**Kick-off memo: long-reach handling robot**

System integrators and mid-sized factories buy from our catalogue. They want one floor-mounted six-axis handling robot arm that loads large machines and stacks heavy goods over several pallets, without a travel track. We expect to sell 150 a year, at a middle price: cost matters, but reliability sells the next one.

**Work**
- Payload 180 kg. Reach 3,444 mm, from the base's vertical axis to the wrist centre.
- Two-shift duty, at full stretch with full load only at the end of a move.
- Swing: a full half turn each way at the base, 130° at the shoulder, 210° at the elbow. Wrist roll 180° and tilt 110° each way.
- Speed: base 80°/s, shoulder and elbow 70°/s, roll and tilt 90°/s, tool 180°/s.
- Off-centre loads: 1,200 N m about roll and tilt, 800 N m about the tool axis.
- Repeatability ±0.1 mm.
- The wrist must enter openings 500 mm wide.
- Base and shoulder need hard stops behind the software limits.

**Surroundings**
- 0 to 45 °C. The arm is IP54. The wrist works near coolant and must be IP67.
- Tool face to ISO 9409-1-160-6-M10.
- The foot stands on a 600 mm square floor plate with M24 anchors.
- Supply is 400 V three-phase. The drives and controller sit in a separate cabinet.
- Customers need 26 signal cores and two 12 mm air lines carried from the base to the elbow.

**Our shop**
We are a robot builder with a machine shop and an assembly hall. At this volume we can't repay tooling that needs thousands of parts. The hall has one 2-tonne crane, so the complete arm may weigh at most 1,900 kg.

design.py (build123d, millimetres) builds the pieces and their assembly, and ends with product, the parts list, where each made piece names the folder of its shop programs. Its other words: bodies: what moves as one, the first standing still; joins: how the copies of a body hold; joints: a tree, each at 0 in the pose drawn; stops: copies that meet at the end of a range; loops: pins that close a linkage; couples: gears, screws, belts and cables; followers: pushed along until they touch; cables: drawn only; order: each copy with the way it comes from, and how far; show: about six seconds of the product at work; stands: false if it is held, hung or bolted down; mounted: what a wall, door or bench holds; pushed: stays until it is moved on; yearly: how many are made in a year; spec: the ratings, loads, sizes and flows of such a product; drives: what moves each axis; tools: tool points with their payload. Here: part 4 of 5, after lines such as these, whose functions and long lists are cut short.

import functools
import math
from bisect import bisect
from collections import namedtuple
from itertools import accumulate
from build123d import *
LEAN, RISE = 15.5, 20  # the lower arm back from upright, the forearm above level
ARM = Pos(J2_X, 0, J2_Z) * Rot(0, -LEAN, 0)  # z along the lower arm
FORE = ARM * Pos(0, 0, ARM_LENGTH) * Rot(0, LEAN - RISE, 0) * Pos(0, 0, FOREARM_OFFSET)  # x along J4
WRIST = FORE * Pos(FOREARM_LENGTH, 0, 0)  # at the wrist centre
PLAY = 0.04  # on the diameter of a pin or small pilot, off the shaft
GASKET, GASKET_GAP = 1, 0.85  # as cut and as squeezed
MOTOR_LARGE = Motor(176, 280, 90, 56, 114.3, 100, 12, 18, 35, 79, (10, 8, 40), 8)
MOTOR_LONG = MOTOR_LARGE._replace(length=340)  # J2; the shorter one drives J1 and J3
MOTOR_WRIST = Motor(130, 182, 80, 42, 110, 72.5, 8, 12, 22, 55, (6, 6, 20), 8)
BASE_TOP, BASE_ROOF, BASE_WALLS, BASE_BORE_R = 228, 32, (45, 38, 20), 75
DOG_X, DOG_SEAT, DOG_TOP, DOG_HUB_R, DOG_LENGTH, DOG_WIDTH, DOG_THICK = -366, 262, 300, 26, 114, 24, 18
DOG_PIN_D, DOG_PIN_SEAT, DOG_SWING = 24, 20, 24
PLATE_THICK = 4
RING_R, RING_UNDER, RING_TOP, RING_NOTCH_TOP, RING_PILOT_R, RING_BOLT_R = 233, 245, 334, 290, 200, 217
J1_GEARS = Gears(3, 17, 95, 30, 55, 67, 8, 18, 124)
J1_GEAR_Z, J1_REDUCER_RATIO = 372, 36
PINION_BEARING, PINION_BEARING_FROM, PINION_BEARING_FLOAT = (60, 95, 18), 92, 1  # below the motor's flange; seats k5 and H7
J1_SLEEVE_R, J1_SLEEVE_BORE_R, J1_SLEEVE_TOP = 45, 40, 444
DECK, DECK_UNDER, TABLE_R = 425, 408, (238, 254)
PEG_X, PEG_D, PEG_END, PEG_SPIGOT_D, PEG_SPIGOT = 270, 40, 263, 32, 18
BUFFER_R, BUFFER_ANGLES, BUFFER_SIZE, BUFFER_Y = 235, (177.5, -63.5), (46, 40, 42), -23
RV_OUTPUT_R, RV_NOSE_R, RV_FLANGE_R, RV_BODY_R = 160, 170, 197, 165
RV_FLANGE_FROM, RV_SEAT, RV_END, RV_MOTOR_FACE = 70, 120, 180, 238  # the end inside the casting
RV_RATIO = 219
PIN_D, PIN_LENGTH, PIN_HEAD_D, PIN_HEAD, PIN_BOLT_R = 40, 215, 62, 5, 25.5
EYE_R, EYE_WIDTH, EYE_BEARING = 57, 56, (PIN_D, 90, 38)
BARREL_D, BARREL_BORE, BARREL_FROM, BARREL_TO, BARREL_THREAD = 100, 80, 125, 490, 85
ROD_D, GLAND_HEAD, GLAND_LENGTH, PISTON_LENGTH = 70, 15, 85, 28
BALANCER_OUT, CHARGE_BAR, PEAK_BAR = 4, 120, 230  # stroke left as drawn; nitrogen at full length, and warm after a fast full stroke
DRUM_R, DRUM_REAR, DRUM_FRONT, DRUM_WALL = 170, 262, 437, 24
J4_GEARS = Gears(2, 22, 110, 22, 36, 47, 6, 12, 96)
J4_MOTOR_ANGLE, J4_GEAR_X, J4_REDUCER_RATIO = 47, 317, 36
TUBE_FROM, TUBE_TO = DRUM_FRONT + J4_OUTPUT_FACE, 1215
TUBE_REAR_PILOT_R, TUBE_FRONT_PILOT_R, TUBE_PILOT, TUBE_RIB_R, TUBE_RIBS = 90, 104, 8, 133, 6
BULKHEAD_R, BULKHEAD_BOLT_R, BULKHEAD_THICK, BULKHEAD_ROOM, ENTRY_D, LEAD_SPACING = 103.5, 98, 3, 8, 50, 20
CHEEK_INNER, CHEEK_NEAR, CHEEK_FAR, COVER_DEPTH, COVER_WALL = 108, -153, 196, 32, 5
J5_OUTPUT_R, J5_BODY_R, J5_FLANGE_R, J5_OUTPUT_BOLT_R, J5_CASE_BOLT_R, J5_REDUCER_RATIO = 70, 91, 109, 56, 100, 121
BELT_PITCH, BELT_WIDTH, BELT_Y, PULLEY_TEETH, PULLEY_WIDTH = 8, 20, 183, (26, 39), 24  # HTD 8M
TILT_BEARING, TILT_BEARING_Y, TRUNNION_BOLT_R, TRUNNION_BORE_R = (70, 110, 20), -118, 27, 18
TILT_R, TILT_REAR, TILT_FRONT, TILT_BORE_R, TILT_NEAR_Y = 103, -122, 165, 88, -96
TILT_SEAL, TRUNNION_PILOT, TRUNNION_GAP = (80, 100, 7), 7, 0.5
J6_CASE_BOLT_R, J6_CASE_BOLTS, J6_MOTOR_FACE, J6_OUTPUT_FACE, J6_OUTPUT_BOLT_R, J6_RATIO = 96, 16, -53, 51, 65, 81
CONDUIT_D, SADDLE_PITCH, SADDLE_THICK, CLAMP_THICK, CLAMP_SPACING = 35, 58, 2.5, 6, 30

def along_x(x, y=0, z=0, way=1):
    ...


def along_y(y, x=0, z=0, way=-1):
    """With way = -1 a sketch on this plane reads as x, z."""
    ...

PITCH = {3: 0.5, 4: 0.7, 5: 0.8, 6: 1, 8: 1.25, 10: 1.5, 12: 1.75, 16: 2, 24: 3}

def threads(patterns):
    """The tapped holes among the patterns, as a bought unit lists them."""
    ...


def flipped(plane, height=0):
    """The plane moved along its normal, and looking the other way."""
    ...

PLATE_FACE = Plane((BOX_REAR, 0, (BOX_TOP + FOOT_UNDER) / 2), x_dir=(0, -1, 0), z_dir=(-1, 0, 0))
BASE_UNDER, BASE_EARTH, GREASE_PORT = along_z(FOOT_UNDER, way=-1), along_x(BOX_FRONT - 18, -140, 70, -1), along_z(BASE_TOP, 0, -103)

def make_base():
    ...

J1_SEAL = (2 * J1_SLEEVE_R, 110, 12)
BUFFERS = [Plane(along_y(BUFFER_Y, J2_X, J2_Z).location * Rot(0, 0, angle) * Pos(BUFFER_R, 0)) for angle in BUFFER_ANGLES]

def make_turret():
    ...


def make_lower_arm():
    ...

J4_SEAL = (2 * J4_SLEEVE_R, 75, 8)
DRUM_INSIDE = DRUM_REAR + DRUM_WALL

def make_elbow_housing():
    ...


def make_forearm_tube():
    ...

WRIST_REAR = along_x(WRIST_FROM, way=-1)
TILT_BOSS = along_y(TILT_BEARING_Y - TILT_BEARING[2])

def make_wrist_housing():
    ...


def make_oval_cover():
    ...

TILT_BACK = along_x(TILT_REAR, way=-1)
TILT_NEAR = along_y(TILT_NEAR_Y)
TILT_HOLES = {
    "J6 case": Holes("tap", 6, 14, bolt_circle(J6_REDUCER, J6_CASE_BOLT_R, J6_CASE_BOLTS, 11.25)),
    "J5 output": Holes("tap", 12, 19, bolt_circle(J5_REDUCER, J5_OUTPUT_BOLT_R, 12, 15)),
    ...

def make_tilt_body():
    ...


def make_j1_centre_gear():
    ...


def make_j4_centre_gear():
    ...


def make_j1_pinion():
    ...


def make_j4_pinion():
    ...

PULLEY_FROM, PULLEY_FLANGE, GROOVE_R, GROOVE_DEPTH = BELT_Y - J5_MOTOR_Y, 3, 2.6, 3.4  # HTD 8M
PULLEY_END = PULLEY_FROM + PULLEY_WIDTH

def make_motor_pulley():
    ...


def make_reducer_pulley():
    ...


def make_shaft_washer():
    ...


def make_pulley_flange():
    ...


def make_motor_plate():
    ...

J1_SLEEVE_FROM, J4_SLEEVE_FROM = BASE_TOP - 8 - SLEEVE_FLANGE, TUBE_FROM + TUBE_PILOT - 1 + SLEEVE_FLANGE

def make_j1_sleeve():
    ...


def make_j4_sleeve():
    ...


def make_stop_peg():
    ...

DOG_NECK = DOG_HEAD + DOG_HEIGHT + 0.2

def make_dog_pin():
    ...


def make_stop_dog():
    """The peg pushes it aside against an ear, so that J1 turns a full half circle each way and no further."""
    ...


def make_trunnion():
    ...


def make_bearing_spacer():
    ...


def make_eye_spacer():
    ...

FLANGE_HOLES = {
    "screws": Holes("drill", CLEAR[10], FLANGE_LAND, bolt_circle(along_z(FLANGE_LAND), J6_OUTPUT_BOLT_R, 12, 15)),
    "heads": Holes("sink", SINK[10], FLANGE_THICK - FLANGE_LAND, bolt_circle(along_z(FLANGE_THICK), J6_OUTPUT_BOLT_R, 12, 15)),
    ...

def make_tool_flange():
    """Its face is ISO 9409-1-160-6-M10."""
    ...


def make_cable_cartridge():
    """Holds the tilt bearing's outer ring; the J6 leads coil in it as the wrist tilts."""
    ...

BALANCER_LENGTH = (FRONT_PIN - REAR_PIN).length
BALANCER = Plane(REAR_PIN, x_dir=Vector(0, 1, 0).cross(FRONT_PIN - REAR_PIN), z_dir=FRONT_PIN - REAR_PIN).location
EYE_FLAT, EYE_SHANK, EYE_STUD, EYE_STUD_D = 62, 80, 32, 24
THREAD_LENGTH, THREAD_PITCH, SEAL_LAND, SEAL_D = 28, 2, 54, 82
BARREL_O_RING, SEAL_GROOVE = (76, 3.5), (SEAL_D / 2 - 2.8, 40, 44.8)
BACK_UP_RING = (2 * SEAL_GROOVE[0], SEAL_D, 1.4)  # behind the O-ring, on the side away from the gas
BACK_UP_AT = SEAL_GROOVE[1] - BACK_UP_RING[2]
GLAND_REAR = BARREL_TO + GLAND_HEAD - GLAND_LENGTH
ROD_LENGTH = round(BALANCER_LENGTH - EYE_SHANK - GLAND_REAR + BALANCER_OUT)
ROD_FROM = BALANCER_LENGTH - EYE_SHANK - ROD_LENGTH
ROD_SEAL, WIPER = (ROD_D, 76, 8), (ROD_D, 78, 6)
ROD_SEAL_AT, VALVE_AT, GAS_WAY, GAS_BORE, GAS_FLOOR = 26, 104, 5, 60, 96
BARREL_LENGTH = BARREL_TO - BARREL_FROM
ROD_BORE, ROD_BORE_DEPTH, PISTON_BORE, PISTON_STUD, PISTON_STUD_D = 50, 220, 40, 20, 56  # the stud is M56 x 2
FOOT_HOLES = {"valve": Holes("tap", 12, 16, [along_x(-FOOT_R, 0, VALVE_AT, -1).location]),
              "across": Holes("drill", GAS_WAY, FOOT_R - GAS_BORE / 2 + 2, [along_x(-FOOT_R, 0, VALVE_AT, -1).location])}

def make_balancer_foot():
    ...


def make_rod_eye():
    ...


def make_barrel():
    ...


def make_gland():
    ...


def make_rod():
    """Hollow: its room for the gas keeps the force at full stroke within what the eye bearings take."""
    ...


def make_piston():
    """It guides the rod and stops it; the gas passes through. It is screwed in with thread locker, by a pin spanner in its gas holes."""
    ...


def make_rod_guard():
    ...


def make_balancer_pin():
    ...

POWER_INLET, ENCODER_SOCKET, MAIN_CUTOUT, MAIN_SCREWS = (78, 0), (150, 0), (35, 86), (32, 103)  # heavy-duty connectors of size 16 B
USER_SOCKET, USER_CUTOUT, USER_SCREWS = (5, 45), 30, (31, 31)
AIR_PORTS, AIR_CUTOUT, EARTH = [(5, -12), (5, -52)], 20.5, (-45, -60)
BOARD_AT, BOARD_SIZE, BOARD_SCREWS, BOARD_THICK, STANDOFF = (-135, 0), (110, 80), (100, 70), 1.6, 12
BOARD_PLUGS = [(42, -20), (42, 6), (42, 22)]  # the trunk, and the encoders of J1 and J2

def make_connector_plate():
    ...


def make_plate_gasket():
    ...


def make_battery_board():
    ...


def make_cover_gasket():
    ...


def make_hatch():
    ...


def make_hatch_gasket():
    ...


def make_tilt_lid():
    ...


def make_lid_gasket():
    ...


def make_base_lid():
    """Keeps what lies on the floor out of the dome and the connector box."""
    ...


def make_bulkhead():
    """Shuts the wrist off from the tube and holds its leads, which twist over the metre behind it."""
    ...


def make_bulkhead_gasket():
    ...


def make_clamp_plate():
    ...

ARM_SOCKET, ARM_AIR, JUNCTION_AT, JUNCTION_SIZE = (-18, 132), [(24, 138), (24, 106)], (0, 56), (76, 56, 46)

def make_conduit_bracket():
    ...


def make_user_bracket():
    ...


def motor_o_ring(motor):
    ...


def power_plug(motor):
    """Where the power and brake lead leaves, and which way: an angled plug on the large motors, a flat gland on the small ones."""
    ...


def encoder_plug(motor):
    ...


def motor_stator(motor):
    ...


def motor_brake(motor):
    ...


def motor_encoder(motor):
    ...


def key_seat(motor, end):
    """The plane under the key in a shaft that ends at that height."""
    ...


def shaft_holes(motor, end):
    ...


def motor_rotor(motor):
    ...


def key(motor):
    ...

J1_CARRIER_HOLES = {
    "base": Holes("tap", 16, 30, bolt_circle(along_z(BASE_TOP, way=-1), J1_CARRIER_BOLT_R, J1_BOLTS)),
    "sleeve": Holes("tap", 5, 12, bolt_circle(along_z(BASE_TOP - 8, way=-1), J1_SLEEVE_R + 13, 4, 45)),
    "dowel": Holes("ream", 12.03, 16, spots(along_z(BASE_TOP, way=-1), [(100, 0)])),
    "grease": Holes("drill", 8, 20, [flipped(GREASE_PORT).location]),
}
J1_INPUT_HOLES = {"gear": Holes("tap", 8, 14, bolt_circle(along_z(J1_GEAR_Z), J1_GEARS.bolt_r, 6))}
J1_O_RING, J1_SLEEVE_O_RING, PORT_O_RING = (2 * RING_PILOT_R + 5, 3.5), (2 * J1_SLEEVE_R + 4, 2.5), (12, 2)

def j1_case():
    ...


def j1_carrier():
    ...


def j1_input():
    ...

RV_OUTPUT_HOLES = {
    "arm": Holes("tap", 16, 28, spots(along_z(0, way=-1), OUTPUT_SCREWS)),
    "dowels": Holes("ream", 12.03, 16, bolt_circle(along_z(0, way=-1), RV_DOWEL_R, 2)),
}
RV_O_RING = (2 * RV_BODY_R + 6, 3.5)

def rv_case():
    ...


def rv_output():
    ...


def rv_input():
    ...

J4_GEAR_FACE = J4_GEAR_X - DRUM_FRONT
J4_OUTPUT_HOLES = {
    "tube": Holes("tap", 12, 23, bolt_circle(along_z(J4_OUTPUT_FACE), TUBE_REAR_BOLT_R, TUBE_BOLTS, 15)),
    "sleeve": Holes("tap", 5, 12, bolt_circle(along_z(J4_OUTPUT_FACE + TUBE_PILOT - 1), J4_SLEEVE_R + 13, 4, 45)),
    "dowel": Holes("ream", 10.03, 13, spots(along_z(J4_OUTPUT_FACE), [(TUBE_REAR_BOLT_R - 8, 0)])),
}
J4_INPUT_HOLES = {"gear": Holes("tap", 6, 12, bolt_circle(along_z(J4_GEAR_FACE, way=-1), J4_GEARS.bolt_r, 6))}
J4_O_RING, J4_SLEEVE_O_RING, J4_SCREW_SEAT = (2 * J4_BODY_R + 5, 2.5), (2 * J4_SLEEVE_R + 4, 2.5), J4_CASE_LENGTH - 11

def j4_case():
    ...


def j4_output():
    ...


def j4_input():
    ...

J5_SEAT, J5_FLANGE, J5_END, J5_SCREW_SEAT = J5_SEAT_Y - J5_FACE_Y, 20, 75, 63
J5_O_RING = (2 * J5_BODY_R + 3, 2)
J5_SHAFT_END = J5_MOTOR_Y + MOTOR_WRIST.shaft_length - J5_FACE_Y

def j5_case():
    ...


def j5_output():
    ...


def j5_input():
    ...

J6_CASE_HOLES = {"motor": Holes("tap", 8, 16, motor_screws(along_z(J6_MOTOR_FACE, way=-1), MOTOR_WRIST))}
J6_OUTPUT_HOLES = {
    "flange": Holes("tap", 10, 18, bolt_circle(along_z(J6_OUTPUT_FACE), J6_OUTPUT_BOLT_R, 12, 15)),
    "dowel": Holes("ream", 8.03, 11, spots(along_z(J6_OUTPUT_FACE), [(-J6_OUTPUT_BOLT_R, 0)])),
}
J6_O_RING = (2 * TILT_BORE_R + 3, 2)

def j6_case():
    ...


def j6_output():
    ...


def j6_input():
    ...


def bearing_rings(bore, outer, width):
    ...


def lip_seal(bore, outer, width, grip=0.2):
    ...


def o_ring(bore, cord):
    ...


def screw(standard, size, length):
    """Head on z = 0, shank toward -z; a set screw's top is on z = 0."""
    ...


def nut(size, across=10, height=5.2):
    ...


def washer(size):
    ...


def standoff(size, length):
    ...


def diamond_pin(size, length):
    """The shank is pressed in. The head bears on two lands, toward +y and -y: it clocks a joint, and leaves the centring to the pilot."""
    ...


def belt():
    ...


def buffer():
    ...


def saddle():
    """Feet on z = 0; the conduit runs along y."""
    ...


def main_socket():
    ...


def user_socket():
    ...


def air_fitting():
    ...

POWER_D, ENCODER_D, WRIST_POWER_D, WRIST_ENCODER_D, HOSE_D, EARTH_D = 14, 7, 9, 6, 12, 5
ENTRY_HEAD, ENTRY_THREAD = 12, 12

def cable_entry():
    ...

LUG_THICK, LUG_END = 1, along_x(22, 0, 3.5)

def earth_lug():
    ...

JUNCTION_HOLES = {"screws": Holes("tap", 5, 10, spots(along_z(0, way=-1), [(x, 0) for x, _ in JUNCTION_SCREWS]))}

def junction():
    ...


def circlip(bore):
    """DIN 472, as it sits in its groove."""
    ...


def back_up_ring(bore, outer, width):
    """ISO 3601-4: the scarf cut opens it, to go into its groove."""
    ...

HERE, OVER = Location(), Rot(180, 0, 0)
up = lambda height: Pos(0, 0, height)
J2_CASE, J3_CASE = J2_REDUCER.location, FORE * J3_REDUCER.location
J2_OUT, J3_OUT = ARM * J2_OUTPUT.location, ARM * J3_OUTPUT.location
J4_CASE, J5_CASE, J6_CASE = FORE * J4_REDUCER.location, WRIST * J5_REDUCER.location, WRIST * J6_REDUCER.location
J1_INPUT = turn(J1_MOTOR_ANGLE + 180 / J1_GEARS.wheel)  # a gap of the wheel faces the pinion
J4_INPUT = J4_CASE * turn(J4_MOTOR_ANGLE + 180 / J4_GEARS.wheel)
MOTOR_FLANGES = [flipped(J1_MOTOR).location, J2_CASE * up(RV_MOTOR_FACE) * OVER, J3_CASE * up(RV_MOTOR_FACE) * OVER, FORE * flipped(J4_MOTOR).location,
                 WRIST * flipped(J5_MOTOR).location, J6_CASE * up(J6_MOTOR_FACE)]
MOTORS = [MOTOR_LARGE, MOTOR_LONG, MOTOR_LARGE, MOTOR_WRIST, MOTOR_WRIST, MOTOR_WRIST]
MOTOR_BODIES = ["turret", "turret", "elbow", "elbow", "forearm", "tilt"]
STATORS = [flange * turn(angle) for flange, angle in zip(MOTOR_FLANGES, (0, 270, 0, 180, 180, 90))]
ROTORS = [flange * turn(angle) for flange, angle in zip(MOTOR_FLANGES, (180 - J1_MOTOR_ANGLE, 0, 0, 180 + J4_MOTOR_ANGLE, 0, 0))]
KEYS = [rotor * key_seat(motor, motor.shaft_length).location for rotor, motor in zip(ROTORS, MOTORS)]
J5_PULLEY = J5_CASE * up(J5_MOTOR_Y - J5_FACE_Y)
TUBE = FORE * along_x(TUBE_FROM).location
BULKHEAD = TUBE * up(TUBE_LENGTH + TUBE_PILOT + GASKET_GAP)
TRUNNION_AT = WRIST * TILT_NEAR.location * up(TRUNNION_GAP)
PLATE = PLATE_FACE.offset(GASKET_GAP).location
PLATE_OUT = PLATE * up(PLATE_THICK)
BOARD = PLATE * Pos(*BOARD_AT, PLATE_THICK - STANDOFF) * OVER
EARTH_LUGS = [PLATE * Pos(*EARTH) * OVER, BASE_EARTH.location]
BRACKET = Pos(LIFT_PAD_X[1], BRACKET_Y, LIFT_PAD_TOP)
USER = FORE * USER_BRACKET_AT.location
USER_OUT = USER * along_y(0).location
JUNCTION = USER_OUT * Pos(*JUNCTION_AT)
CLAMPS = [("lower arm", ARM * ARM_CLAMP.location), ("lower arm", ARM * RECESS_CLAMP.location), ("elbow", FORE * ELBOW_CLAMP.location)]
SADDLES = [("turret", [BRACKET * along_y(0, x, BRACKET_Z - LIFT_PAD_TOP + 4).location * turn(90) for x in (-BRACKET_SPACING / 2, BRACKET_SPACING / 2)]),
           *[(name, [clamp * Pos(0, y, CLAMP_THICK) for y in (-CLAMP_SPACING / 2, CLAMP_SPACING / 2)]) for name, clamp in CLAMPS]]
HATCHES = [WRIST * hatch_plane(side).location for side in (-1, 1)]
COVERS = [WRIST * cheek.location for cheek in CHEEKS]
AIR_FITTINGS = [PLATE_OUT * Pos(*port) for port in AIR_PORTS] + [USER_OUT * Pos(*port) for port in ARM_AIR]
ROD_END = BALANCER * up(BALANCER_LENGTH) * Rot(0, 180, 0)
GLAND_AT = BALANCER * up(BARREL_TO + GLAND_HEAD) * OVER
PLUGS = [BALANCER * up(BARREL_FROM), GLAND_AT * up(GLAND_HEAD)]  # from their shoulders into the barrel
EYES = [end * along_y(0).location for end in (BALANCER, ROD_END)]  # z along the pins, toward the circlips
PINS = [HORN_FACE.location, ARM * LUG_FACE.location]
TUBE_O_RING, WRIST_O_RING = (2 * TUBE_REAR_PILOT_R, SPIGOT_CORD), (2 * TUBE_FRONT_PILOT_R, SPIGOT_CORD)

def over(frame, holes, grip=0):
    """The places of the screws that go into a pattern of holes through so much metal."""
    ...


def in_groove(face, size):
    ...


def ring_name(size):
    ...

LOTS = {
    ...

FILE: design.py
    "Wrist dowel": ("DIAMOND 8x20", ("tilt", over(WRIST, TILT_HOLES["dowel"], -11)), ("flange", over(J6_CASE * up(J6_OUTPUT_FACE), FLANGE_HOLES["dowel"], -9.5))),
    "J1 O-ring": (ring_name(J1_O_RING), ("turret", in_groove(up(RING_TOP), J1_O_RING))),
    "Case O-ring": (ring_name(RV_O_RING), ("turret", in_groove(J2_CASE * up(RV_SEAT), RV_O_RING)), ("elbow", in_groove(J3_CASE * up(RV_SEAT), RV_O_RING))),
    "J4 O-ring": (ring_name(J4_O_RING), ("elbow", in_groove(J4_CASE * OVER, J4_O_RING))),
    "J1 sleeve O-ring": (ring_name(J1_SLEEVE_O_RING), ("base", in_groove(up(BASE_TOP - 8) * OVER, J1_SLEEVE_O_RING))),
    "Port O-ring": (ring_name(PORT_O_RING), ("base", in_groove(flipped(GREASE_PORT).location, PORT_O_RING))),
    "J4 sleeve O-ring": (ring_name(J4_SLEEVE_O_RING), ("forearm", in_groove(TUBE * up(TUBE_PILOT - 1), J4_SLEEVE_O_RING))),
    "Tube O-ring": (ring_name(TUBE_O_RING), ("forearm", in_groove(TUBE * OVER, TUBE_O_RING))),
    "Wrist O-ring": (ring_name(WRIST_O_RING), ("forearm", in_groove(WRIST * WRIST_REAR.location, WRIST_O_RING))),
    "J5 O-ring": (ring_name(J5_O_RING), ("forearm", in_groove(J5_CASE * up(J5_SEAT) * OVER, J5_O_RING))),
    "J6 O-ring": (ring_name(J6_O_RING), ("tilt", in_groove(J6_CASE * OVER, J6_O_RING))),
    "Large motor O-ring": (ring_name(motor_o_ring(MOTOR_LARGE)), *[(MOTOR_BODIES[k], in_groove(MOTOR_FLANGES[k], motor_o_ring(MOTOR_LARGE))) for k in range(3)]),
    "Wrist motor O-ring": (ring_name(motor_o_ring(MOTOR_WRIST)), *[(MOTOR_BODIES[k], in_groove(MOTOR_FLANGES[k], motor_o_ring(MOTOR_WRIST))) for k in (3, 5)]),
    "Barrel O-ring": (ring_name(BARREL_O_RING), *[("barrel", [plug * up(sum(SEAL_GROOVE[1:]) / 2)]) for plug in PLUGS]),
}


def standard_part(name):
    standard, sizes = name.split()
    makers = {"ORING": o_ring, "DIAMOND": diamond_pin, "ISO4032": nut, "ISO7089": washer, "STANDOFF": standoff}
    return makers.get(standard, functools.partial(screw, standard))(*(float(v) for v in sizes.lstrip("M").split("x")))


def lot(name):
    shape = standard_part(LOTS[name][0])
    return [place * shape for _, places in LOTS[name][1:] for place in places]


if __name__ == "__main__":
    large_motor, long_motor, wrist_motor = ([part(motor) for part in (motor_stator, motor_brake, motor_encoder, motor_rotor)]
                                            for motor in (MOTOR_LARGE, MOTOR_LONG, MOTOR_WRIST))
    arm_case, arm_output, arm_input = rv_case(), rv_output(), rv_input()
    large_key, wrist_key, shaft_washer = key(MOTOR_LARGE), key(MOTOR_WRIST), make_shaft_washer()
    tilt_inner, tilt_outer = bearing_rings(*TILT_BEARING)
    eye_inner, eye_outer = bearing_rings(*EYE_BEARING)
    pinion_inner, pinion_outer = bearing_rings(*PINION_BEARING)
    eye_spacer, eye_clip, balancer_pin = make_eye_spacer(), circlip(EYE_BEARING[1]), make_balancer_pin()
    cover, cover_gasket, hatch_plate, hatch_gasket = make_oval_cover(), make_cover_gasket(), make_hatch(), make_hatch_gasket()
    clamp_plate, strap, stop_buffer = make_clamp_plate(), saddle(), buffer()
    main_inlet, user_inlet, fitting, fitting_nut = main_socket(), user_socket(), air_fitting(), nut(20, 24, 5)
    lug = earth_lug()
    assembly = Compound(children=[
        HERE * make_base(),  # Base-1
        HERE * make_turret(),  # Turret-1
        ARM * make_lower_arm(),  # Lower arm-1
        FORE * make_elbow_housing(),  # Elbow housing-1
        TUBE * make_forearm_tube(),  # Forearm tube-1
        WRIST * make_wrist_housing(),  # Wrist housing-1
        WRIST * make_tilt_body(),  # Tilt body-1
        J6_CASE * up(J6_OUTPUT_FACE) * make_tool_flange(),  # Tool flange-1
        *[STATORS[k] * large_motor[0] for k in (0, 2)],  # Large motor stator
        *[STATORS[k] * large_motor[1] for k in (0, 2)],  # Large motor brake
        *[STATORS[k] * large_motor[2] for k in (0, 2)],  # Large motor encoder
        *[ROTORS[k] * large_motor[3] for k in (0, 2)],  # Large motor rotor
        STATORS[1] * long_motor[0],  # Long motor stator-1
        STATORS[1] * long_motor[1],  # Long motor brake-1
        STATORS[1] * long_motor[2],  # Long motor encoder-1
        ROTORS[1] * long_motor[3],  # Long motor rotor-1
        *[place * wrist_motor[0] for place in STATORS[3:]],  # Wrist motor stator
        *[place * wrist_motor[1] for place in STATORS[3:]],  # Wrist motor brake
        *[place * wrist_motor[2] for place in STATORS[3:]],  # Wrist motor encoder
        *[place * wrist_motor[3] for place in ROTORS[3:]],  # Wrist motor rotor
        *[place * large_key for place in KEYS[:3]],  # Large key
        *[place * wrist_key for place in KEYS[3:] + [J5_CASE * key_seat(MOTOR_WRIST, J5_SHAFT_END).location]],  # Wrist key
        HERE * j1_case(),  # J1 reducer case-1
        HERE * j1_carrier(),  # J1 reducer carrier-1
        J1_INPUT * j1_input(),  # J1 reducer input-1
        J1_INPUT * up(J1_GEAR_Z) * make_j1_centre_gear(),  # J1 centre gear-1
        ROTORS[0] * make_j1_pinion(),  # J1 pinion-1
        ROTORS[0] * up(PINION_BEARING_FROM) * pinion_inner,  # Pinion bearing inner ring-1
        ROTORS[0] * up(PINION_BEARING_FROM) * pinion_outer,  # Pinion bearing outer ring-1
        up(J1_SLEEVE_FROM) * make_j1_sleeve(),  # J1 sleeve-1
        up(DECK_UNDER) * lip_seal(*J1_SEAL),  # J1 lip seal-1
        Pos(PEG_X, 0, PEG_END) * make_stop_peg(),  # Stop peg-1
        Pos(DOG_X, 0, DOG_SEAT) * make_stop_dog(),  # Stop dog-1
        Pos(DOG_X, 0, DOG_SEAT + DOG_NECK) * OVER * make_dog_pin(),  # Dog pin-1
        *[place * arm_case for place in (J2_CASE, J3_CASE)],  # Arm reducer case
        *[place * arm_output for place in (J2_OUT, J3_OUT)],  # Arm reducer output
        *[place * arm_input for place in (J2_CASE, J3_CASE)],  # Arm reducer input
        *[plane.location * stop_buffer for plane in BUFFERS],  # Buffer
        BALANCER * make_balancer_foot(),  # Balancer foot-1
        BALANCER * up(BARREL_FROM) * make_barrel(),  # Barrel-1
        GLAND_AT * make_gland(),  # Gland-1
        GLAND_AT * up(ROD_SEAL_AT) * lip_seal(*ROD_SEAL, grip=0.55),  # Rod seal-1
        GLAND_AT * lip_seal(*WIPER),  # Wiper-1
        BALANCER * FOOT_HOLES["valve"].places[0] * up(-1) * screw("ISO4026", 12, 12),  # Charging valve-1
        BALANCER * up(ROD_FROM) * make_rod(),  # Rod-1
        BALANCER * up(ROD_FROM) * OVER * make_piston(),  # Piston-1
        ROD_END * make_rod_eye(),  # Rod eye-1
        ROD_END * up(EYE_FLAT) * make_rod_guard(),  # Rod guard-1
        *[eye * up(-EYE_BEARING[2] / 2) * eye_inner for eye in EYES],  # Eye bearing inner ring
        *[eye * up(-EYE_BEARING[2] / 2) * eye_outer for eye in EYES],  # Eye bearing outer ring
        *[eye * up(EYE_BEARING[2] / 2) * eye_clip for eye in EYES],  # Circlip
        *[eye * side * up(EYE_BEARING[2] / 2) * eye_spacer for eye in EYES for side in (HERE, OVER)],  # Eye spacer
        *[place * up(PIN_HEAD) * OVER * balancer_pin for place in PINS],  # Balancer pin
        J4_CASE * j4_case(),  # J4 reducer case-1
        J4_CASE * j4_output(),  # J4 reducer output-1
        J4_INPUT * j4_input(),  # J4 reducer input-1
        J4_INPUT * up(J4_GEAR_FACE) * OVER * make_j4_centre_gear(),  # J4 centre gear-1
        ROTORS[3] * make_j4_pinion(),  # J4 pinion-1
        FORE * along_x(J4_SLEEVE_FROM, way=-1).location * make_j4_sleeve(),  # J4 sleeve-1
        FORE * along_x(DRUM_INSIDE, way=-1).location * lip_seal(*J4_SEAL),  # J4 lip seal-1
        J5_CASE * j5_case(),  # J5 reducer case-1
        J5_CASE * j5_output(),  # J5 reducer output-1
        J5_CASE * j5_input(),  # J5 reducer input-1
        MOTOR_FLANGES[4] * make_motor_plate(),  # Motor plate-1
        ROTORS[4] * make_motor_pulley(),  # Motor pulley-1
        ROTORS[4] * up(PULLEY_END) * make_pulley_flange(),  # Pulley flange-1
        J5_PULLEY * make_reducer_pulley(),  # Reducer pulley-1
        *[shaft * up(PULLEY_END) * shaft_washer for shaft in (ROTORS[3], J5_PULLEY)],  # Shaft washer
        J5_PULLEY * up(PULLEY_FROM + (PULLEY_WIDTH - BELT_WIDTH) / 2) * belt(),  # Belt-1
        TRUNNION_AT * make_trunnion(),  # Trunnion-1
        WRIST * along_y(-CHEEK_INNER - 1).location * lip_seal(*TILT_SEAL),  # Tilt lip seal-1
        WRIST * TILT_NEAR.location * up(TRUNNION_PILOT) * make_bearing_spacer(),  # Bearing spacer-1
        WRIST * along_y(TILT_BEARING_Y).location * tilt_inner,  # Tilt bearing inner ring-1
        WRIST * along_y(TILT_BEARING_Y).location * tilt_outer,  # Tilt bearing outer ring-1
        WRIST * TILT_BOSS.location * make_cable_cartridge(),  # Cable cartridge-1
        J6_CASE * j6_case(),  # J6 reducer case-1
        J6_CASE * j6_output(),  # J6 reducer output-1
        J6_CASE * OVER * j6_input(),  # J6 reducer input-1
        WRIST * TILT_BACK.location * make_lid_gasket(),  # Lid gasket-1
        WRIST * TILT_BACK.location * up(GASKET_GAP) * make_tilt_lid(),  # Tilt lid-1
        *[place * cover_gasket for place in COVERS],  # Cover gasket
        *[place * up(GASKET_GAP) * cover for place in COVERS],  # Oval cover
        *[place * hatch_gasket for place in HATCHES],  # Hatch gasket
        *[place * up(GASKET_GAP) * hatch_plate for place in HATCHES],  # Hatch
        PLATE_FACE.location * make_plate_gasket(),  # Plate gasket-1
        PLATE * make_connector_plate(),  # Connector plate-1
        BOARD * make_battery_board(),  # Battery board-1
        PLATE_OUT * Pos(*POWER_INLET) * main_inlet,  # Power inlet-1
        PLATE_OUT * Pos(*ENCODER_SOCKET) * main_inlet,  # Encoder socket-1
        *[place * lug for place in EARTH_LUGS],  # Earth lug
        BASE_UNDER.location * make_base_lid(),  # Base lid-1
        BULKHEAD * up(-GASKET_GAP) * make_bulkhead_gasket(),  # Bulkhead gasket-1
        BULKHEAD * make_bulkhead(),  # Bulkhead-1
        BULKHEAD * up(BULKHEAD_THICK) * cable_entry(),  # Cable entry-1
        BULKHEAD * OVER * nut(ENTRY_D, 60, 7),  # Cable entry nut-1
        *[place * user_inlet for place in (PLATE_OUT * Pos(*USER_SOCKET), USER_OUT * Pos(*ARM_SOCKET))],  # User socket
        *[place * fitting for place in AIR_FITTINGS],  # Air fitting
        *[place * up(-PLATE_THICK) * OVER * fitting_nut for place in AIR_FITTINGS],  # Air fitting nut
        USER * make_user_bracket(),  # User bracket-1
        JUNCTION * junction(),  # Junction box-1
        BRACKET * make_conduit_bracket(),  # Conduit bracket-1
        *[place * clamp_plate for _, place in CLAMPS],  # Clamp plate

        *[place * strap for _, places in SADDLES for place in places],  # Saddle
        *lot("J1 carrier screw"),  # J1 carrier screw
        *lot("J1 ring screw"),  # J1 ring screw
        *lot("J1 gear screw"),  # J1 gear screw
        *lot("J1 pinion screw"),  # J1 pinion screw
        *lot("Sleeve screw"),  # Sleeve screw
        *lot("Dog screw"),  # Dog screw
        *lot("Peg screw"),  # Peg screw
        *lot("Large motor screw"),  # Large motor screw
        *lot("Wrist motor screw"),  # Wrist motor screw
        *lot("J5 motor screw"),  # J5 motor screw
        *lot("Case screw"),  # Case screw
        *lot("Arm screw"),  # Arm screw
        *lot("Buffer screw"),  # Buffer screw
        *lot("Pin screw"),  # Pin screw
        *lot("Guard screw"),  # Guard screw
        *lot("J4 case screw"),  # J4 case screw
        *lot("J4 gear screw"),  # J4 gear screw
        *lot("Shaft screw"),  # Shaft screw
        *lot("Tube screw"),  # Tube screw
        *lot("J5 case screw"),  # J5 case screw
        *lot("J5 output screw"),  # J5 output screw
        *lot("Motor plate screw"),  # Motor plate screw
        *lot("Motor plate washer"),  # Motor plate washer
        *lot("Trunnion screw"),  # Trunnion screw
        *lot("Cartridge screw"),  # Cartridge screw
        *lot("J6 case screw"),  # J6 case screw
        *lot("Flange screw"),  # Flange screw
        *lot("Cover screw"),  # Cover screw
        *lot("Hatch screw"),  # Hatch screw
        *lot("Lid screw"),  # Lid screw
        *lot("Plate screw"),  # Plate screw
        *lot("Socket screw"),  # Socket screw
        *lot("Earth bolt"),  # Earth bolt
        *lot("Earth nut"),  # Earth nut
        *lot("Earth screw"),  # Earth screw
        *lot("Base lid screw"),  # Base lid screw
        *lot("Bulkhead screw"),  # Bulkhead screw
        *lot("Cheek plug"),  # Cheek plug
        *lot("Drum plug"),  # Drum plug
        *lot("Standoff"),  # Standoff
        *lot("Board screw"),  # Board screw
        *lot("Bracket screw"),  # Bracket screw
        *lot("Junction screw"),  # Junction screw
        *lot("Clamp screw"),  # Clamp screw
        *lot("Saddle screw"),  # Saddle screw
        *lot("Grease plug"),  # Grease plug
        *lot("Large dowel"),  # Large dowel
        *lot("Tube dowel"),  # Tube dowel
        *lot("Wrist dowel"),  # Wrist dowel
        *lot("J1 O-ring"),  # J1 O-ring
        *lot("Case O-ring"),  # Case O-ring
        *lot("J4 O-ring"),  # J4 O-ring
        *lot("J1 sleeve O-ring"),  # J1 sleeve O-ring
        *lot("Port O-ring"),  # Port O-ring
        *lot("J4 sleeve O-ring"),  # J4 sleeve O-ring
        *lot("Tube O-ring"),  # Tube O-ring
        *lot("Wrist O-ring"),  # Wrist O-ring
        *lot("J5 O-ring"),  # J5 O-ring
        *lot("J6 O-ring"),  # J6 O-ring
        *lot("Large motor O-ring"),  # Large motor O-ring
        *lot("Wrist motor O-ring"),  # Wrist motor O-ring
        *lot("Barrel O-ring"),  # Barrel O-ring
        *[plug * up(BACK_UP_AT) * back_up_ring(*BACK_UP_RING) for plug in PLUGS],  # Back-up ring
    ])


# ================================================================ product
BLUE, BLACK = "#1c7ff0 paint", "#2b2b2c paint"
IRON, CAST_ALUMINIUM, GEAR_STEEL, ALLOY_STEEL = "ductile iron", "aluminium A356", "case-hardening steel 16MnCr5", "alloy steel 42CrMo4"
MADE = {  # material, finish
    "Base": (IRON, BLUE), "Turret": (IRON, BLUE), "Lower arm": (IRON, BLUE), "Elbow housing": (IRON, BLUE),
    "Forearm tube": (IRON, BLUE), "Wrist housing": (IRON, BLUE),
    "Tilt body": (IRON, BLUE), "Oval cover": (CAST_ALUMINIUM, BLUE), "Tool flange": (ALLOY_STEEL, "blackened steel"),
    "J1 centre gear": (GEAR_STEEL, "steel"), "J1 pinion": (GEAR_STEEL, "steel"), "J4 centre gear": (GEAR_STEEL, "steel"), "J4 pinion": (GEAR_STEEL, "steel"),
    "J1 sleeve": ("steel C45", "blackened steel"), "J4 sleeve": ("steel C45", "blackened steel"),
    "Stop peg": (ALLOY_STEEL, "brass"), "Stop dog": (ALLOY_STEEL, BLUE), "Dog pin": ("steel C45", "blackened steel"),
    "Balancer foot": (ALLOY_STEEL, BLACK), "Barrel": ("structural steel S355", BLACK), "Gland": ("phosphor bronze", "bronze"), "Rod": ("steel C45", "chrome"),
    "Piston": ("phosphor bronze", "bronze"), "Rod eye": (ALLOY_STEEL, BLACK),
    "Rod guard": ("PC", "#55585c plastic"), "Eye spacer": ("steel C45", "blackened steel"),
    "Balancer pin": (ALLOY_STEEL, "blackened steel"),
    "Motor plate": ("aluminium 6061-T6", "aluminium"), "Motor pulley": ("aluminium 7075-T6", "aluminium"), "Reducer pulley": ("aluminium 7075-T6", "aluminium"),
    "Pulley flange": ("mild steel S235", "zinc steel"), "Shaft washer": ("mild steel S235", "zinc steel"),
    "Trunnion": ("steel C45", "blackened steel"), "Bearing spacer": ("steel C45", "blackened steel"), "Cable cartridge": ("acetal (POM)", "white plastic"),
    "Tilt lid": ("mild steel S235", BLUE), "Hatch": ("stainless steel 304", "stainless steel"), "Connector plate": ("stainless steel 304", "stainless steel"),
    "Lid gasket": ("rubber NBR", "black rubber"), "Cover gasket": ("rubber NBR", "black rubber"),
    "Hatch gasket": ("rubber NBR", "black rubber"), "Plate gasket": ("rubber NBR", "black rubber"),
    "User bracket": ("mild steel S235", BLACK), "Conduit bracket": ("mild steel S235", BLACK),
    "Base lid": ("stainless steel 304", "stainless steel"), "Bulkhead": ("stainless steel 304", "stainless steel"),
    "Bulkhead gasket": ("rubber NBR", "black rubber"),
    "Clamp plate": ("mild steel S235", BLACK), "Battery board": ("FR4", "green plastic"),
}
PAINTED_OVER = ("J1 ring screw", "Case screw", "Arm screw", "J4 case screw", "Tube screw", "J6 case screw", "Lid screw", "Grease plug")
MOTOR_PARTS = ("stator", "brake", "encoder", "rotor")
Servo = namedtuple("Servo", "kw rpm rated peak")  # N m at the shaft
LARGE_SERVO, LONG_SERVO, WRIST_SERVO = Servo(7.5, 1500, 48, 119), Servo(9, 1500, 57, 143), Servo(3, 2000, 14.3, 43)
J1_RATED, ARM_RATED, J4_RATED, J5_RATED, J6_RATED = 4900, 7000, 1960, 1600, 1000  # N m of the reducers
OVERLOAD, EFFICIENCY = 2.5, 0.8  # what a reducer takes in starting and stopping; of a whole train


def thread(male, size, pitch, start, end):
    return {"male": male, "d": size, "pitch": pitch, "from": [0, 0, start], "to": [0, 0, end]}


def motor_unit(name, servo, motor, grams):
    bought = (f"AC servo motor {motor.side} frame 400 V {servo.kw:g} kW, {servo.rated:g} N m at {servo.rpm} rpm, {servo.peak} N m peak, 3500 rpm at most, "
              "sealed, with 24 V spring brake, absolute encoder and thermistor")
    return {f"{name} {part}": {"bought": bought, "material": "steel", "finish": "steel" if part == "rotor" else BLACK, "grams": mass,
                               "threads": threads(shaft_holes(motor, motor.shaft_length)) if part == "rotor" else []} for part, mass in zip(MOTOR_PARTS, grams)}


def reducer_unit(name, bought, **parts):
    return {f"{name} {part}": {"bought": bought, "material": "steel", "finish": "steel" if part == "input" else BLUE, "grams": grams, "threads": threads(holes)}
            for part, (grams, holes) in parts.items()}


def bought(name, material, finish, grams, **more):
    return {"bought": name, "material": material, "finish": finish, "grams": grams, **more}


sized = lambda size: "x".join(f"{v:g}" for v in size)
PIECES = {
    **{name: {"folder": name.lower().replace(" ", "_"), "material": material, "finish": finish} for name, (material, finish) in MADE.items()},
    **{name: {"bought": LOTS[name][0], **({"finish": BLUE} if name in PAINTED_OVER else {})} for name in LOTS},
    **{name: bought(f"diamond locating pin {LOTS[name][0].split()[1]}, hardened, shank p6, head {PLAY} under size", "steel", "steel", grams)
       for name, grams in (("Large dowel", 21), ("Tube dowel", 12), ("Wrist dowel", 6))},
    **motor_unit("Large motor", LARGE_SERVO, MOTOR_LARGE, (24000, 4500, 500, 9000)),
    **motor_unit("Long motor", LONG_SERVO, MOTOR_LONG, (30000, 4500, 500, 12000)),
    **motor_unit("Wrist motor", WRIST_SERVO, MOTOR_WRIST, (7200, 2200, 300, 2600)),
    **reducer_unit("J1 reducer", f"hollow cycloidal reducer, {2 * RING_R} across, ratio {J1_REDUCER_RATIO}, {J1_RATED} N m", case=(66000, {}),
                   carrier=(60000, J1_CARRIER_HOLES), input=(4500, J1_INPUT_HOLES)),
    **reducer_unit("Arm reducer", f"cycloidal reducer, {2 * RV_FLANGE_R} across, ratio {RV_RATIO}, {ARM_RATED} N m",
                   case=(33000, {}), output=(69000, RV_OUTPUT_HOLES), input=(2300, {})),
    **reducer_unit("J4 reducer", f"hollow cycloidal reducer, {2 * DRUM_R} across, ratio {J4_REDUCER_RATIO}, {J4_RATED} N m",
                   case=(25000, {}), output=(33000, J4_OUTPUT_HOLES), input=(3000, J4_INPUT_HOLES)),
    **reducer_unit("J5 reducer", f"sealed cycloidal reducer, {2 * J5_FLANGE_R} across, ratio {J5_REDUCER_RATIO}, {J5_RATED} N m", case=(6500, {}),
                   output=(8500, {}), input=(700, shaft_holes(MOTOR_WRIST, J5_SHAFT_END))),
    **reducer_unit("J6 reducer", f"cycloidal reducer, {2 * TILT_R} across, ratio {J6_RATIO}, {J6_RATED} N m", case=(7000, J6_CASE_HOLES),
                   output=(9000, J6_OUTPUT_HOLES), input=(400, {})),
    "Large key": bought(f"parallel key DIN 6885 A {sized(MOTOR_LARGE.key)}", "steel", "steel", 24),
    "Wrist key": bought(f"parallel key DIN 6885 A {sized(MOTOR_WRIST.key)}", "steel", "steel", 5),
    "J1 lip seal": bought(f"radial lip seal {sized(J1_SEAL)} FKM", "rubber FKM", "black rubber", 55),
    "J4 lip seal": bought(f"radial lip seal {sized(J4_SEAL)} FKM", "rubber FKM", "black rubber", 22),
    "Tilt lip seal": bought(f"radial lip seal {sized(TILT_SEAL)} FKM", "rubber FKM", "black rubber", 30),
    "Rod seal": bought(f"rod seal {sized(ROD_SEAL)} polyurethane, 400 bar", "TPU", "blue plastic", 6),
    "Back-up ring": bought(f"back-up ring ISO 3601-4, scarf-cut, {sized(BACK_UP_RING)} PTFE", "PTFE", "white plastic", 2, flexible=True),
    "Wiper": bought(f"rod wiper {sized(WIPER)} NBR", "rubber NBR", "black rubber", 6),
    "Charging valve": bought(f"nitrogen charging valve M12, holding a charge of {CHARGE_BAR} bar", "steel",
                             "zinc steel", 9, threads=[thread(True, 12, PITCH[12], 0, -12)]),
    **{f"Eye bearing {part} ring": bought(f"sealed spherical roller bearing BS2-2308, {sized(EYE_BEARING)}", "steel", "steel", grams)
       for part, grams in (("inner", 400), ("outer", 800))},
    **{f"Tilt bearing {part} ring": bought(f"ball bearing 6014-2RS, {sized(TILT_BEARING)}", "steel", "steel", grams)
       for part, grams in (("inner", 220), ("outer", 390))},
    **{f"Pinion bearing {part} ring": bought(f"ball bearing 6012, open, {sized(PINION_BEARING)}", "steel", "steel", grams)
       for part, grams in (("inner", 150), ("outer", 260))},
    "Circlip": bought(f"circlip DIN 472 {EYE_BEARING[1]}x3", "spring steel", "blackened steel", 31, flexible=True),
    "Belt": bought(f"toothed belt HTD 856-8M-{BELT_WIDTH}", "rubber CR", "black rubber", 100),
    "Buffer": bought(f"stop buffer {sized(BUFFER_SIZE)}, steel block faced with polyurethane", "steel", "#8a7430 plastic", 380),
    "Saddle": bought(f"conduit saddle clamp {CONDUIT_D}", "stainless steel 304", "stainless steel", 35),
    "Power inlet": bought("power inlet 400 V, heavy-duty connector size 16 B, keyed, 9 x 40 A, 9 x 16 A, 12 x 10 A and earth", "aluminium", "aluminium", 320),
    "Encoder socket": bought("heavy-duty signal connector size 16 B, keyed, 40 x 10 A, for 5 V encoder lines", "aluminium", "aluminium", 300),
    "Earth lug": bought("ring terminal M6 for 6 mm2", "copper", "nickel", 3),
    "Cable entry": bought(f"split cable gland M{ENTRY_D}x1.5 IP67, for four leads with their plugs on", "PA6", "black plastic", 55,
                          threads=[thread(True, ENTRY_D, 1.5, 0, -ENTRY_THREAD)]),
    "Cable entry nut": bought(f"lock nut M{ENTRY_D}x1.5", "PA6", "black plastic", 10, threads=[thread(False, ENTRY_D, 1.5, 7, 0)]),
    "User socket": bought("circular flange socket, keyed, 26 pins, 60 V 3 A", "zinc", "nickel", 70),
    "Air fitting": bought("bulkhead push-in fitting for 12 mm tube", "brass", "nickel", 45, threads=[thread(True, 20, 1.5, 0, -24)]),
    "Air fitting nut": bought("bulkhead nut M20x1.5", "brass", "nickel", 8, threads=[thread(False, 20, 1.5, 5, 0)]),
    "Junction box": bought("junction box with keyed plugs for four servo motors, 500 V", "aluminium", BLACK, 400, threads=threads(JUNCTION_HOLES)),
}
for name, size, pitch, start, end, male in (("Balancer foot", BARREL_THREAD, THREAD_PITCH, BARREL_FROM, BARREL_FROM + THREAD_LENGTH, True),
                                            ("Gland", BARREL_THREAD, THREAD_PITCH, GLAND_HEAD, GLAND_HEAD + THREAD_LENGTH, True),
                                            ("Barrel", BARREL_THREAD, THREAD_PITCH, 0, THREAD_LENGTH, False),
                                            ("Barrel", BARREL_THREAD, THREAD_PITCH, BARREL_LENGTH, BARREL_LENGTH - THREAD_LENGTH, False),
                                            ("Piston", PISTON_STUD_D, THREAD_PITCH, 0, -PISTON_STUD, True),
                                            ("Rod", PISTON_STUD_D, THREAD_PITCH, 0, PISTON_STUD, False),
                                            ("Rod eye", EYE_STUD_D, PITCH[EYE_STUD_D], EYE_SHANK, EYE_SHANK + EYE_STUD, True),
                                            ("Rod", EYE_STUD_D, PITCH[EYE_STUD_D], ROD_LENGTH, ROD_LENGTH - EYE_STUD, False)):
    PIECES[name].setdefault("threads", []).append(thread(male, size, pitch, start, end))


def copies(name, *numbers):
    return [f"{name}-{k}" for k in numbers]


def first(*names):
    return [f"{name}-1" for name in names]


def batch(name, index):
    """The copies of one batch of a lot, with their places."""
    before = sum(len(places) for _, places in LOTS[name][1:index + 1])
    return {f"{name}-{before + k}": place for k, place in enumerate(LOTS[name][index + 1][1], 1)}


MOTOR_COPIES = [[f"{name} {part}-{k}" for part in MOTOR_PARTS]
                for name, k in (("Large motor", 1), ("Long motor", 1), ("Large motor", 2), ("Wrist motor", 1), ("Wrist motor", 2), ("Wrist motor", 3))]
KEY_COPIES = copies("Large key", 1, 2, 3) + copies("Wrist key", 1, 2, 3)
BODIES = {
    "base": first("Base", "J1 reducer carrier"),
    "stop dog": first("Stop dog"),
    "turret": first("Turret", "J1 reducer case", "J1 lip seal", "Stop peg", "Arm reducer case", "Conduit bracket", "Balancer pin", "Eye bearing inner ring")
    + first("Pinion bearing outer ring") + copies("Buffer", 1, 2) + copies("Eye spacer", 1, 2) + copies("Saddle", 1, 2),
    "J1 input": first("J1 reducer input", "J1 centre gear"),
    "lower arm": first("Lower arm") + copies("Arm reducer output", 1, 2) + ["Balancer pin-2", "Eye bearing inner ring-2"] + copies("Eye spacer", 3, 4) + copies("Clamp plate", 1, 2) + copies("Saddle", 3, 4, 5, 6),
    "barrel": first("Balancer foot", "Barrel", "Gland", "Rod seal", "Wiper", "Charging valve", "Eye bearing outer ring", "Circlip") + copies("Back-up ring", 1, 2),
    "rod": first("Rod", "Piston", "Rod eye", "Rod guard") + ["Eye bearing outer ring-2", "Circlip-2"],
    "elbow": first("Elbow housing", "J4 reducer case", "J4 lip seal", "User bracket", "Junction box") + ["Arm reducer case-2", "User socket-2", "Clamp plate-3"]
    + copies("Air fitting", 3, 4) + copies("Air fitting nut", 3, 4) + copies("Saddle", 7, 8),
    "J4 input": first("J4 reducer input", "J4 centre gear"),
    "forearm": first("Forearm tube", "J4 reducer output", "J4 sleeve", "Wrist housing", "J5 reducer case",
                     "Motor plate", "Belt", "Tilt bearing outer ring", "Cable cartridge",
                     "Tilt lip seal", "Bulkhead", "Bulkhead gasket", "Cable entry", "Cable entry nut")
    + [f"{name}-{k}" for name in ("Cover gasket", "Oval cover", "Hatch gasket", "Hatch") for k in (1, 2)],
    "J5 input": first("J5 reducer input", "Reducer pulley") + ["Wrist key-4", "Shaft washer-2"],
    "tilt": first("Tilt body", "J5 reducer output", "Trunnion", "Bearing spacer", "Tilt bearing inner ring", "J6 reducer case", "Lid gasket", "Tilt lid"),
    "flange": first("Tool flange", "J6 reducer output"),
}
ON_SHAFTS = [first("J1 pinion", "Pinion bearing inner ring"), ["Arm reducer input-1"], ["Arm reducer input-2"], first("J4 pinion", "Shaft washer"),
             first("Motor pulley", "Pulley flange"), first("J6 reducer input")]
for k, parts in enumerate(MOTOR_COPIES):
    BODIES[MOTOR_BODIES[k]] += parts[:3]
    BODIES[f"J{k + 1} rotor"] = [parts[3], KEY_COPIES[k], *ON_SHAFTS[k]]
for name in LOTS:
    for index, (carrier, _) in enumerate(LOTS[name][1:]):
        BODIES[carrier] += batch(name, index)

numbers = lambda vector: [round(v, 4) for v in vector]
axis_of = lambda place, way=1: numbers(Plane(place).z_dir * way)


def hinge(name, on, moves, place, way=1, **more):
    return {"name": name, "type": "hinge", "on": on, "moves": moves, "at": numbers(place.position), "axis": axis_of(place, way), **more}


ELBOW_OPEN = RISE - LEAN  # from square
ROD_IN = round(BALANCER_LENGTH - EYE_SHANK - BARREL_TO - GLAND_HEAD, 2)
ROD_OUT = round(GLAND_REAR - ROD_FROM, 2)
JOINTS = [
    hinge("J1", "base", "turret", up(RING_TOP), range=[-180, 180]),
    hinge("J2", "turret", "lower arm", J2_CASE, range=[LEAN - 65, LEAN + 85]),
    hinge("J3", "lower arm", "elbow", J3_CASE, -1, range=[-75 - ELBOW_OPEN, 160 - ELBOW_OPEN]),
    hinge("J4", "elbow", "forearm", J4_CASE, range=[-210, 210]),
    hinge("J5", "forearm", "tilt", WRIST * along_y(0).location, range=[-125, 125]),
    hinge("J6", "tilt", "flange", J6_CASE, range=[-360, 360]),
    *[hinge(f"J{k + 1} rotor", MOTOR_BODIES[k], f"J{k + 1} rotor", place) for k, place in enumerate(ROTORS)],
    hinge("J1 input", "turret", "J1 input", up(J1_GEAR_Z)),
    hinge("J4 input", "elbow", "J4 input", J4_CASE),
    hinge("J5 input", "forearm", "J5 input", J5_CASE),
    hinge("stop dog", "base", "stop dog", Pos(DOG_X, 0, DOG_SEAT), range=[-DOG_SWING, DOG_SWING]),
    hinge("balancer swing", "turret", "barrel", EYES[0]),
    {"name": "balancer stroke", "type": "slide", "on": "barrel", "moves": "rod", "at": numbers(GLAND_AT.position),
     "axis": axis_of(BALANCER), "range": [-ROD_IN, ROD_OUT]},
]


def reducer(follows, drive, ratio, *between):
    return {"follows": follows, "drive": drive, "ratio": ratio, "between": list(between), "unit": True}


COUPLES = [
    reducer("J1 input", "J1", -J1_REDUCER_RATIO, "J1 reducer input-1", "J1 reducer carrier-1"),
    {"follows": "J1 rotor", "drive": "J1 input", "ratio": J1_GEARS.wheel / J1_GEARS.pinion, "between": first("J1 pinion", "J1 centre gear")},
    reducer("J2 rotor", "J2", -RV_RATIO, "Arm reducer input-1", "Arm reducer output-1"),
    reducer("J3 rotor", "J3", -RV_RATIO, "Arm reducer input-2", "Arm reducer output-2"),
    reducer("J4 input", "J4", J4_REDUCER_RATIO, "J4 reducer input-1", "J4 reducer output-1"),
    {"follows": "J4 rotor", "drive": "J4 input", "ratio": -J4_GEARS.wheel / J4_GEARS.pinion, "between": first("J4 pinion", "J4 centre gear")},
    reducer("J5 input", "J5", -J5_REDUCER_RATIO, "J5 reducer input-1", "J5 reducer output-1"),
    {"follows": "J5 rotor", "drive": "J5 input", "between": first("Motor pulley", "Reducer pulley"), "belt": "Belt-1"},
    reducer("J6 rotor", "J6", J6_RATIO, "J6 reducer input-1", "J6 reducer output-1"),
]


def drive(k, servo, ratio, reducer_rated, speed):
    """What the motor gives through its gearing, as far as the reducer is rated for it."""
    rated, peak = (round(min(torque * ratio * EFFICIENCY, limit)) for torque, limit in ((servo.rated, reducer_rated), (servo.peak, OVERLOAD * reducer_rated)))
    return {"joint": f"J{k}", "by": MOTOR_COPIES[k - 1][::3], "rated": rated, "peak": peak, "speed": speed, "brake": True}


# J2: weight and payload ask up to 17.9 kN m, of which the balancer takes 9; in no pose does it leave more than 11.1, which is 51 N m at the motor.
#   The 6.4 kN m up to the peak bring the stretched arm (4,600 kg m2) to full speed in about a second.
# J3 holds 8.7 kN m at most, 40 N m at the motor, and has as much again to speed up 1,700 kg m2. The reducers' rating is for life, a mean over the work cycle.
# The controller ends each range; past it J1 meets the stop dog at 182 degrees, and J2 its buffers after one degree.
DRIVES = [
    drive(1, LARGE_SERVO, J1_REDUCER_RATIO * J1_GEARS.wheel / J1_GEARS.pinion, J1_RATED, 90),
    drive(2, LONG_SERVO, RV_RATIO, ARM_RATED, 82),
    drive(3, LARGE_SERVO, RV_RATIO, ARM_RATED, 82),
    drive(4, WRIST_SERVO, J4_REDUCER_RATIO * J4_GEARS.wheel / J4_GEARS.pinion, J4_RATED, 100),
    drive(5, WRIST_SERVO, J5_REDUCER_RATIO * PULLEY_TEETH[1] / PULLEY_TEETH[0], J5_RATED, 100),
    drive(6, WRIST_SERVO, J6_RATIO, J6_RATED, 200),
]


# ---------------------------------------------------------------- cables
# The controller stands in a cabinet of its own, on three-phase 380 to 400 V behind a 40 A breaker; its two-channel stop circuit opens the drives' contactors
#   and drops the brake rail. Each drive limits the torque to what its reducer takes, and trips on its motor's current and thermistor.
# Rails: motor power, 400 V from six servo drives; brakes, 24 V 7 A from the cabinet's brake outputs; encoders, 5 V 1 A from the drives;
#   encoder memory, 3.6 V 0.3 mA from two lithium cells on the battery board; user signals, 26 cores of 24 V 1 A; air, two 12 mm lines of 7 bar.
# J1: drive 1 (26 A, 45 A peak) and brake output 1 (1.3 A): power inlet, lead of 4 x 4 + 2 x 0.75 mm2 through the J1 sleeve.
#   Encoder and thermistor: drive 1, by the encoder socket and the battery board, 3 pairs. The board carries nothing above 5 V.
# J2: drive 2 (30 A, 55 A peak) and brake output 2 (1.3 A): as J1, and out through the turret's far wall.
# J3: drive 3 (26 A, 55 A peak), brake output 3 (1.3 A) and encoder: power inlet and encoder socket, the conduit, the junction box and two leads.
# J4, J5, J6: drives 4 to 6 (8 A, 24 A peak), brake outputs 4 to 6 (0.9 A) and encoders: as J3, with leads of 4 x 1.5 + 2 x 0.5 mm2;
#   those of J5 and J6 go on through the J4 sleeve and the bulkhead, those of J6 through the cartridge and the trunnion.
# The J5 and J6 motors are shut in; each sheds some 100 W through its flange into the castings, which warm by 35 K at most.
#   Each oval cover therefore carries a hot-surface sign, stuck on over the paint and not drawn.
# Earth: from the power inlet a lead of 6 mm2 each to the connector plate and the base, and a core in each power lead to the motors and their links.
# Leads bend at about three diameters; at their plugs, in the cartridge and at the conduit's fixed bends, where they are loose cores, at about two.


def via(carrier, frame, *points):
    return [(carrier, (frame * Pos(*point)).position) for point in points]


def leaving(carrier, place):
    return via(carrier, place, (0, 0, 0), (0, 0, 2))


def power(k):
    return leaving(MOTOR_BODIES[k], STATORS[k] * power_plug(MOTORS[k]).location)[::-1]


def encoder(k):
    return leaving(MOTOR_BODIES[k], STATORS[k] * encoder_plug(MOTORS[k]).location)[::-1]


def cable(d, *stretches, finish="black rubber"):
    """A cable through points; at each it runs as the circle through its two neighbours would."""
    points = [point for stretch in stretches for point in stretch]
    steps = [b - a for (_, a), (_, b) in zip(points, points[1:])]
    ways = [steps[0], *(a / a.length ** 2 + b / b.length ** 2 for a, b in zip(steps, steps[1:])), steps[-1]]
    return {"d": d, "finish": finish, "through": [[carrier, numbers(at), numbers(way.normalized())] for (carrier, at), way in zip(points, ways)]}


def inlet(at, depth, x=0, y=0):
    return leaving("base", PLATE_OUT * Pos(at[0] + x, at[1] + y, -depth) * OVER)


def lug_end(k):
    return leaving("base", EARTH_LUGS[k] * LUG_END.location)[::-1]


def up_j1(x, y):
    return via("base", HERE, (x, y, J1_SLEEVE_FROM - 14), (x, y, J1_SLEEVE_FROM)) + via("turret", HERE, (x, y, J1_SLEEVE_TOP - 44), (x, y, J1_SLEEVE_TOP - 34))


def down_j4(i, j):
    y, z = i * LEAD_SPACING / 2, j * LEAD_SPACING / 2
    return via("elbow", FORE, (DRUM_REAR - 20, y, z), (DRUM_REAR - 10, y, z)) + via("forearm", FORE, (TUBE_TO - 60, y, z), (TUBE_TO + 36, y, z))


def clamped(k):
    carrier, places = SADDLES[k]
    return [point for place in places for point in via(carrier, place, (0, 0, CONDUIT_D / 2))]


def from_junction(x, y, z, *turns):
    return leaving("elbow", JUNCTION * Pos(x, y, z) * Rot(*turns or (0, 0, 0)))


in_base, on_turret = functools.partial(via, "base", HERE), functools.partial(via, "turret", HERE)
on_arm, on_elbow = functools.partial(via, "lower arm", ARM), functools.partial(via, "elbow", FORE)
in_wrist, in_tilt = functools.partial(via, "forearm", WRIST), functools.partial(via, "tilt", WRIST)
FLOOR, BACK, SIDE = JUNCTION_SIZE[0] / 2, JUNCTION_SIZE[1] / 2, JUNCTION_SIZE[2]
EARTH_GREEN = "#7fb019 plastic"
CONDUIT_START, CONDUIT_END = (-205, -40, 92), (272, 120, 184)  # where the user's lines go into it, and come out
CABLES = [
    cable(CONDUIT_D, inlet(POWER_INLET, 22, 0, 20), in_base((-277, -56, 118), CONDUIT_START, (-78, -3, 94)), up_j1(-8, 19),
          on_turret((-34, -82, 524), (-57, -200, 522), (-10, -294, 488)), clamped(0), on_turret((263, -340, 517)),
          on_arm((-30, -380, -70), (45, -385, 85)), clamped(1),
          on_arm((76, -318, 392), (56, -268, 560), (14, -262, 770)), clamped(2), on_arm((28, -292, 1060)),
          on_elbow((120, -312, -150), (240, -310, -32), (330, -238, 78)), clamped(3),
          on_elbow((355, 0, 203), (327, 75, 199), CONDUIT_END, (204, 143, 159))),
    cable(POWER_D, inlet(POWER_INLET, 22, -8, -12), in_base((-290, -56, 70), (-130, -42, 52), (2, -8, 105)),
          up_j1(29, 8), on_turret((26, 32, 520), (-6, 70, 620)), power(0)),
    cable(POWER_D, inlet(POWER_INLET, 22, 6, -30), in_base((-290, -72, 52), (-130, -62, 48), (2, -30, 105)), up_j1(27, -14),
          on_turret((52, 8, 492), (78, 110, 522), (86, 215, 524), (160, 272, 530), (300, 280, 562)), power(1)),
    cable(ENCODER_D, leaving("base", BOARD * Pos(*BOARD_PLUGS[1], BOARD_THICK)),
          in_base((-360, 84, 100), (-280, 60, 90), (-90, 52, 85), (8, 34, 130)), up_j1(20, 26),
          on_turret((18, 62, 510), (-22, 108, 610), (-28, 108, 790), (-33, 90, 843)), encoder(0)),
    cable(ENCODER_D, leaving("base", BOARD * Pos(*BOARD_PLUGS[2], BOARD_THICK)),
          in_base((-360, 84, 82), (-280, 50, 62), (-110, 10, 42), (-6, -40, 92)), up_j1(12, -28),
          on_turret((48, -24, 488), (74, 30, 498), (62, 120, 500), (66, 220, 502), (140, 305, 500), (300, 450, 515), (358, 530, 575)), encoder(1)),
    cable(HOSE_D, inlet(ENCODER_SOCKET, 22, 0, -5), in_base((-345, -126, 103), (-290, -74, 102), CONDUIT_START)),
    cable(EARTH_D, inlet(POWER_INLET, 22, -12, -36), in_base((-374, -52, 62), (-377, -19, 50), (-408, 2, 47)), lug_end(0), finish=EARTH_GREEN),
    cable(EARTH_D, inlet(POWER_INLET, 22, 12, -12), in_base((-365, -100, 92), (-330, -128, 126), (-298, -139, 122)), lug_end(1), finish=EARTH_GREEN),
    cable(WRIST_POWER_D, inlet(ENCODER_SOCKET, 22, 0, 32), in_base((-352, -116, 166), (-330, 0, 170), (-352, 72, 140)),
          leaving("base", BOARD * Pos(*BOARD_PLUGS[0], BOARD_THICK))[::-1]),
    cable(WRIST_POWER_D, inlet(USER_SOCKET, 16), in_base((-340, -12, 138), (-280, -30, 116), CONDUIT_START)),
    *[cable(HOSE_D, inlet(port, 24), in_base((-290, -20, z), CONDUIT_START), finish=finish)
      for port, z, finish in zip(AIR_PORTS, (94, 68), ("#3a2be0 plastic", "#d42a22 plastic"))],
    *[cable(HOSE_D, leaving("elbow", place * up(-24) * OVER), on_elbow(*points, CONDUIT_END), finish=finish)
      for place, points, finish in zip(AIR_FITTINGS[2:], ([(133, 23, 108), (179, 27, 157), (234, 85, 176)], [(173, 29, 99), (211, 29, 139), (245, 86, 169)]),
                                       ("#3a2be0 plastic", "#d42a22 plastic"))],
    cable(WRIST_POWER_D, leaving("elbow", USER_OUT * Pos(*ARM_SOCKET, -16) * OVER), on_elbow((149, 44, 134), (208, 58, 163), CONDUIT_END)),
    cable(POWER_D, from_junction(20, -10, SIDE),
          on_elbow((212, 215, 34), (209, 222, -131), (215, 229, -297), (198, 171, -331), (170, 123, -303), (143, 137, -242)), power(2)),
    cable(ENCODER_D, from_junction(20, 14, SIDE), on_elbow((190, 220, 40), (185, 300, -110), (135, 362, -218)), encoder(2)),
    cable(WRIST_POWER_D, from_junction(FLOOR, 20, 8, 0, 90, 0), on_elbow((162, 83, 18), (140, 20, -1), (147, -71, -18)), power(3)),
    cable(WRIST_ENCODER_D, from_junction(16, BACK, 38, -90, 0, 0), on_elbow((100, 140, 80), (20, 70, 78), (-18, -30, 66), (-9, -78, 33), (31, -94, 17)), encoder(3)),
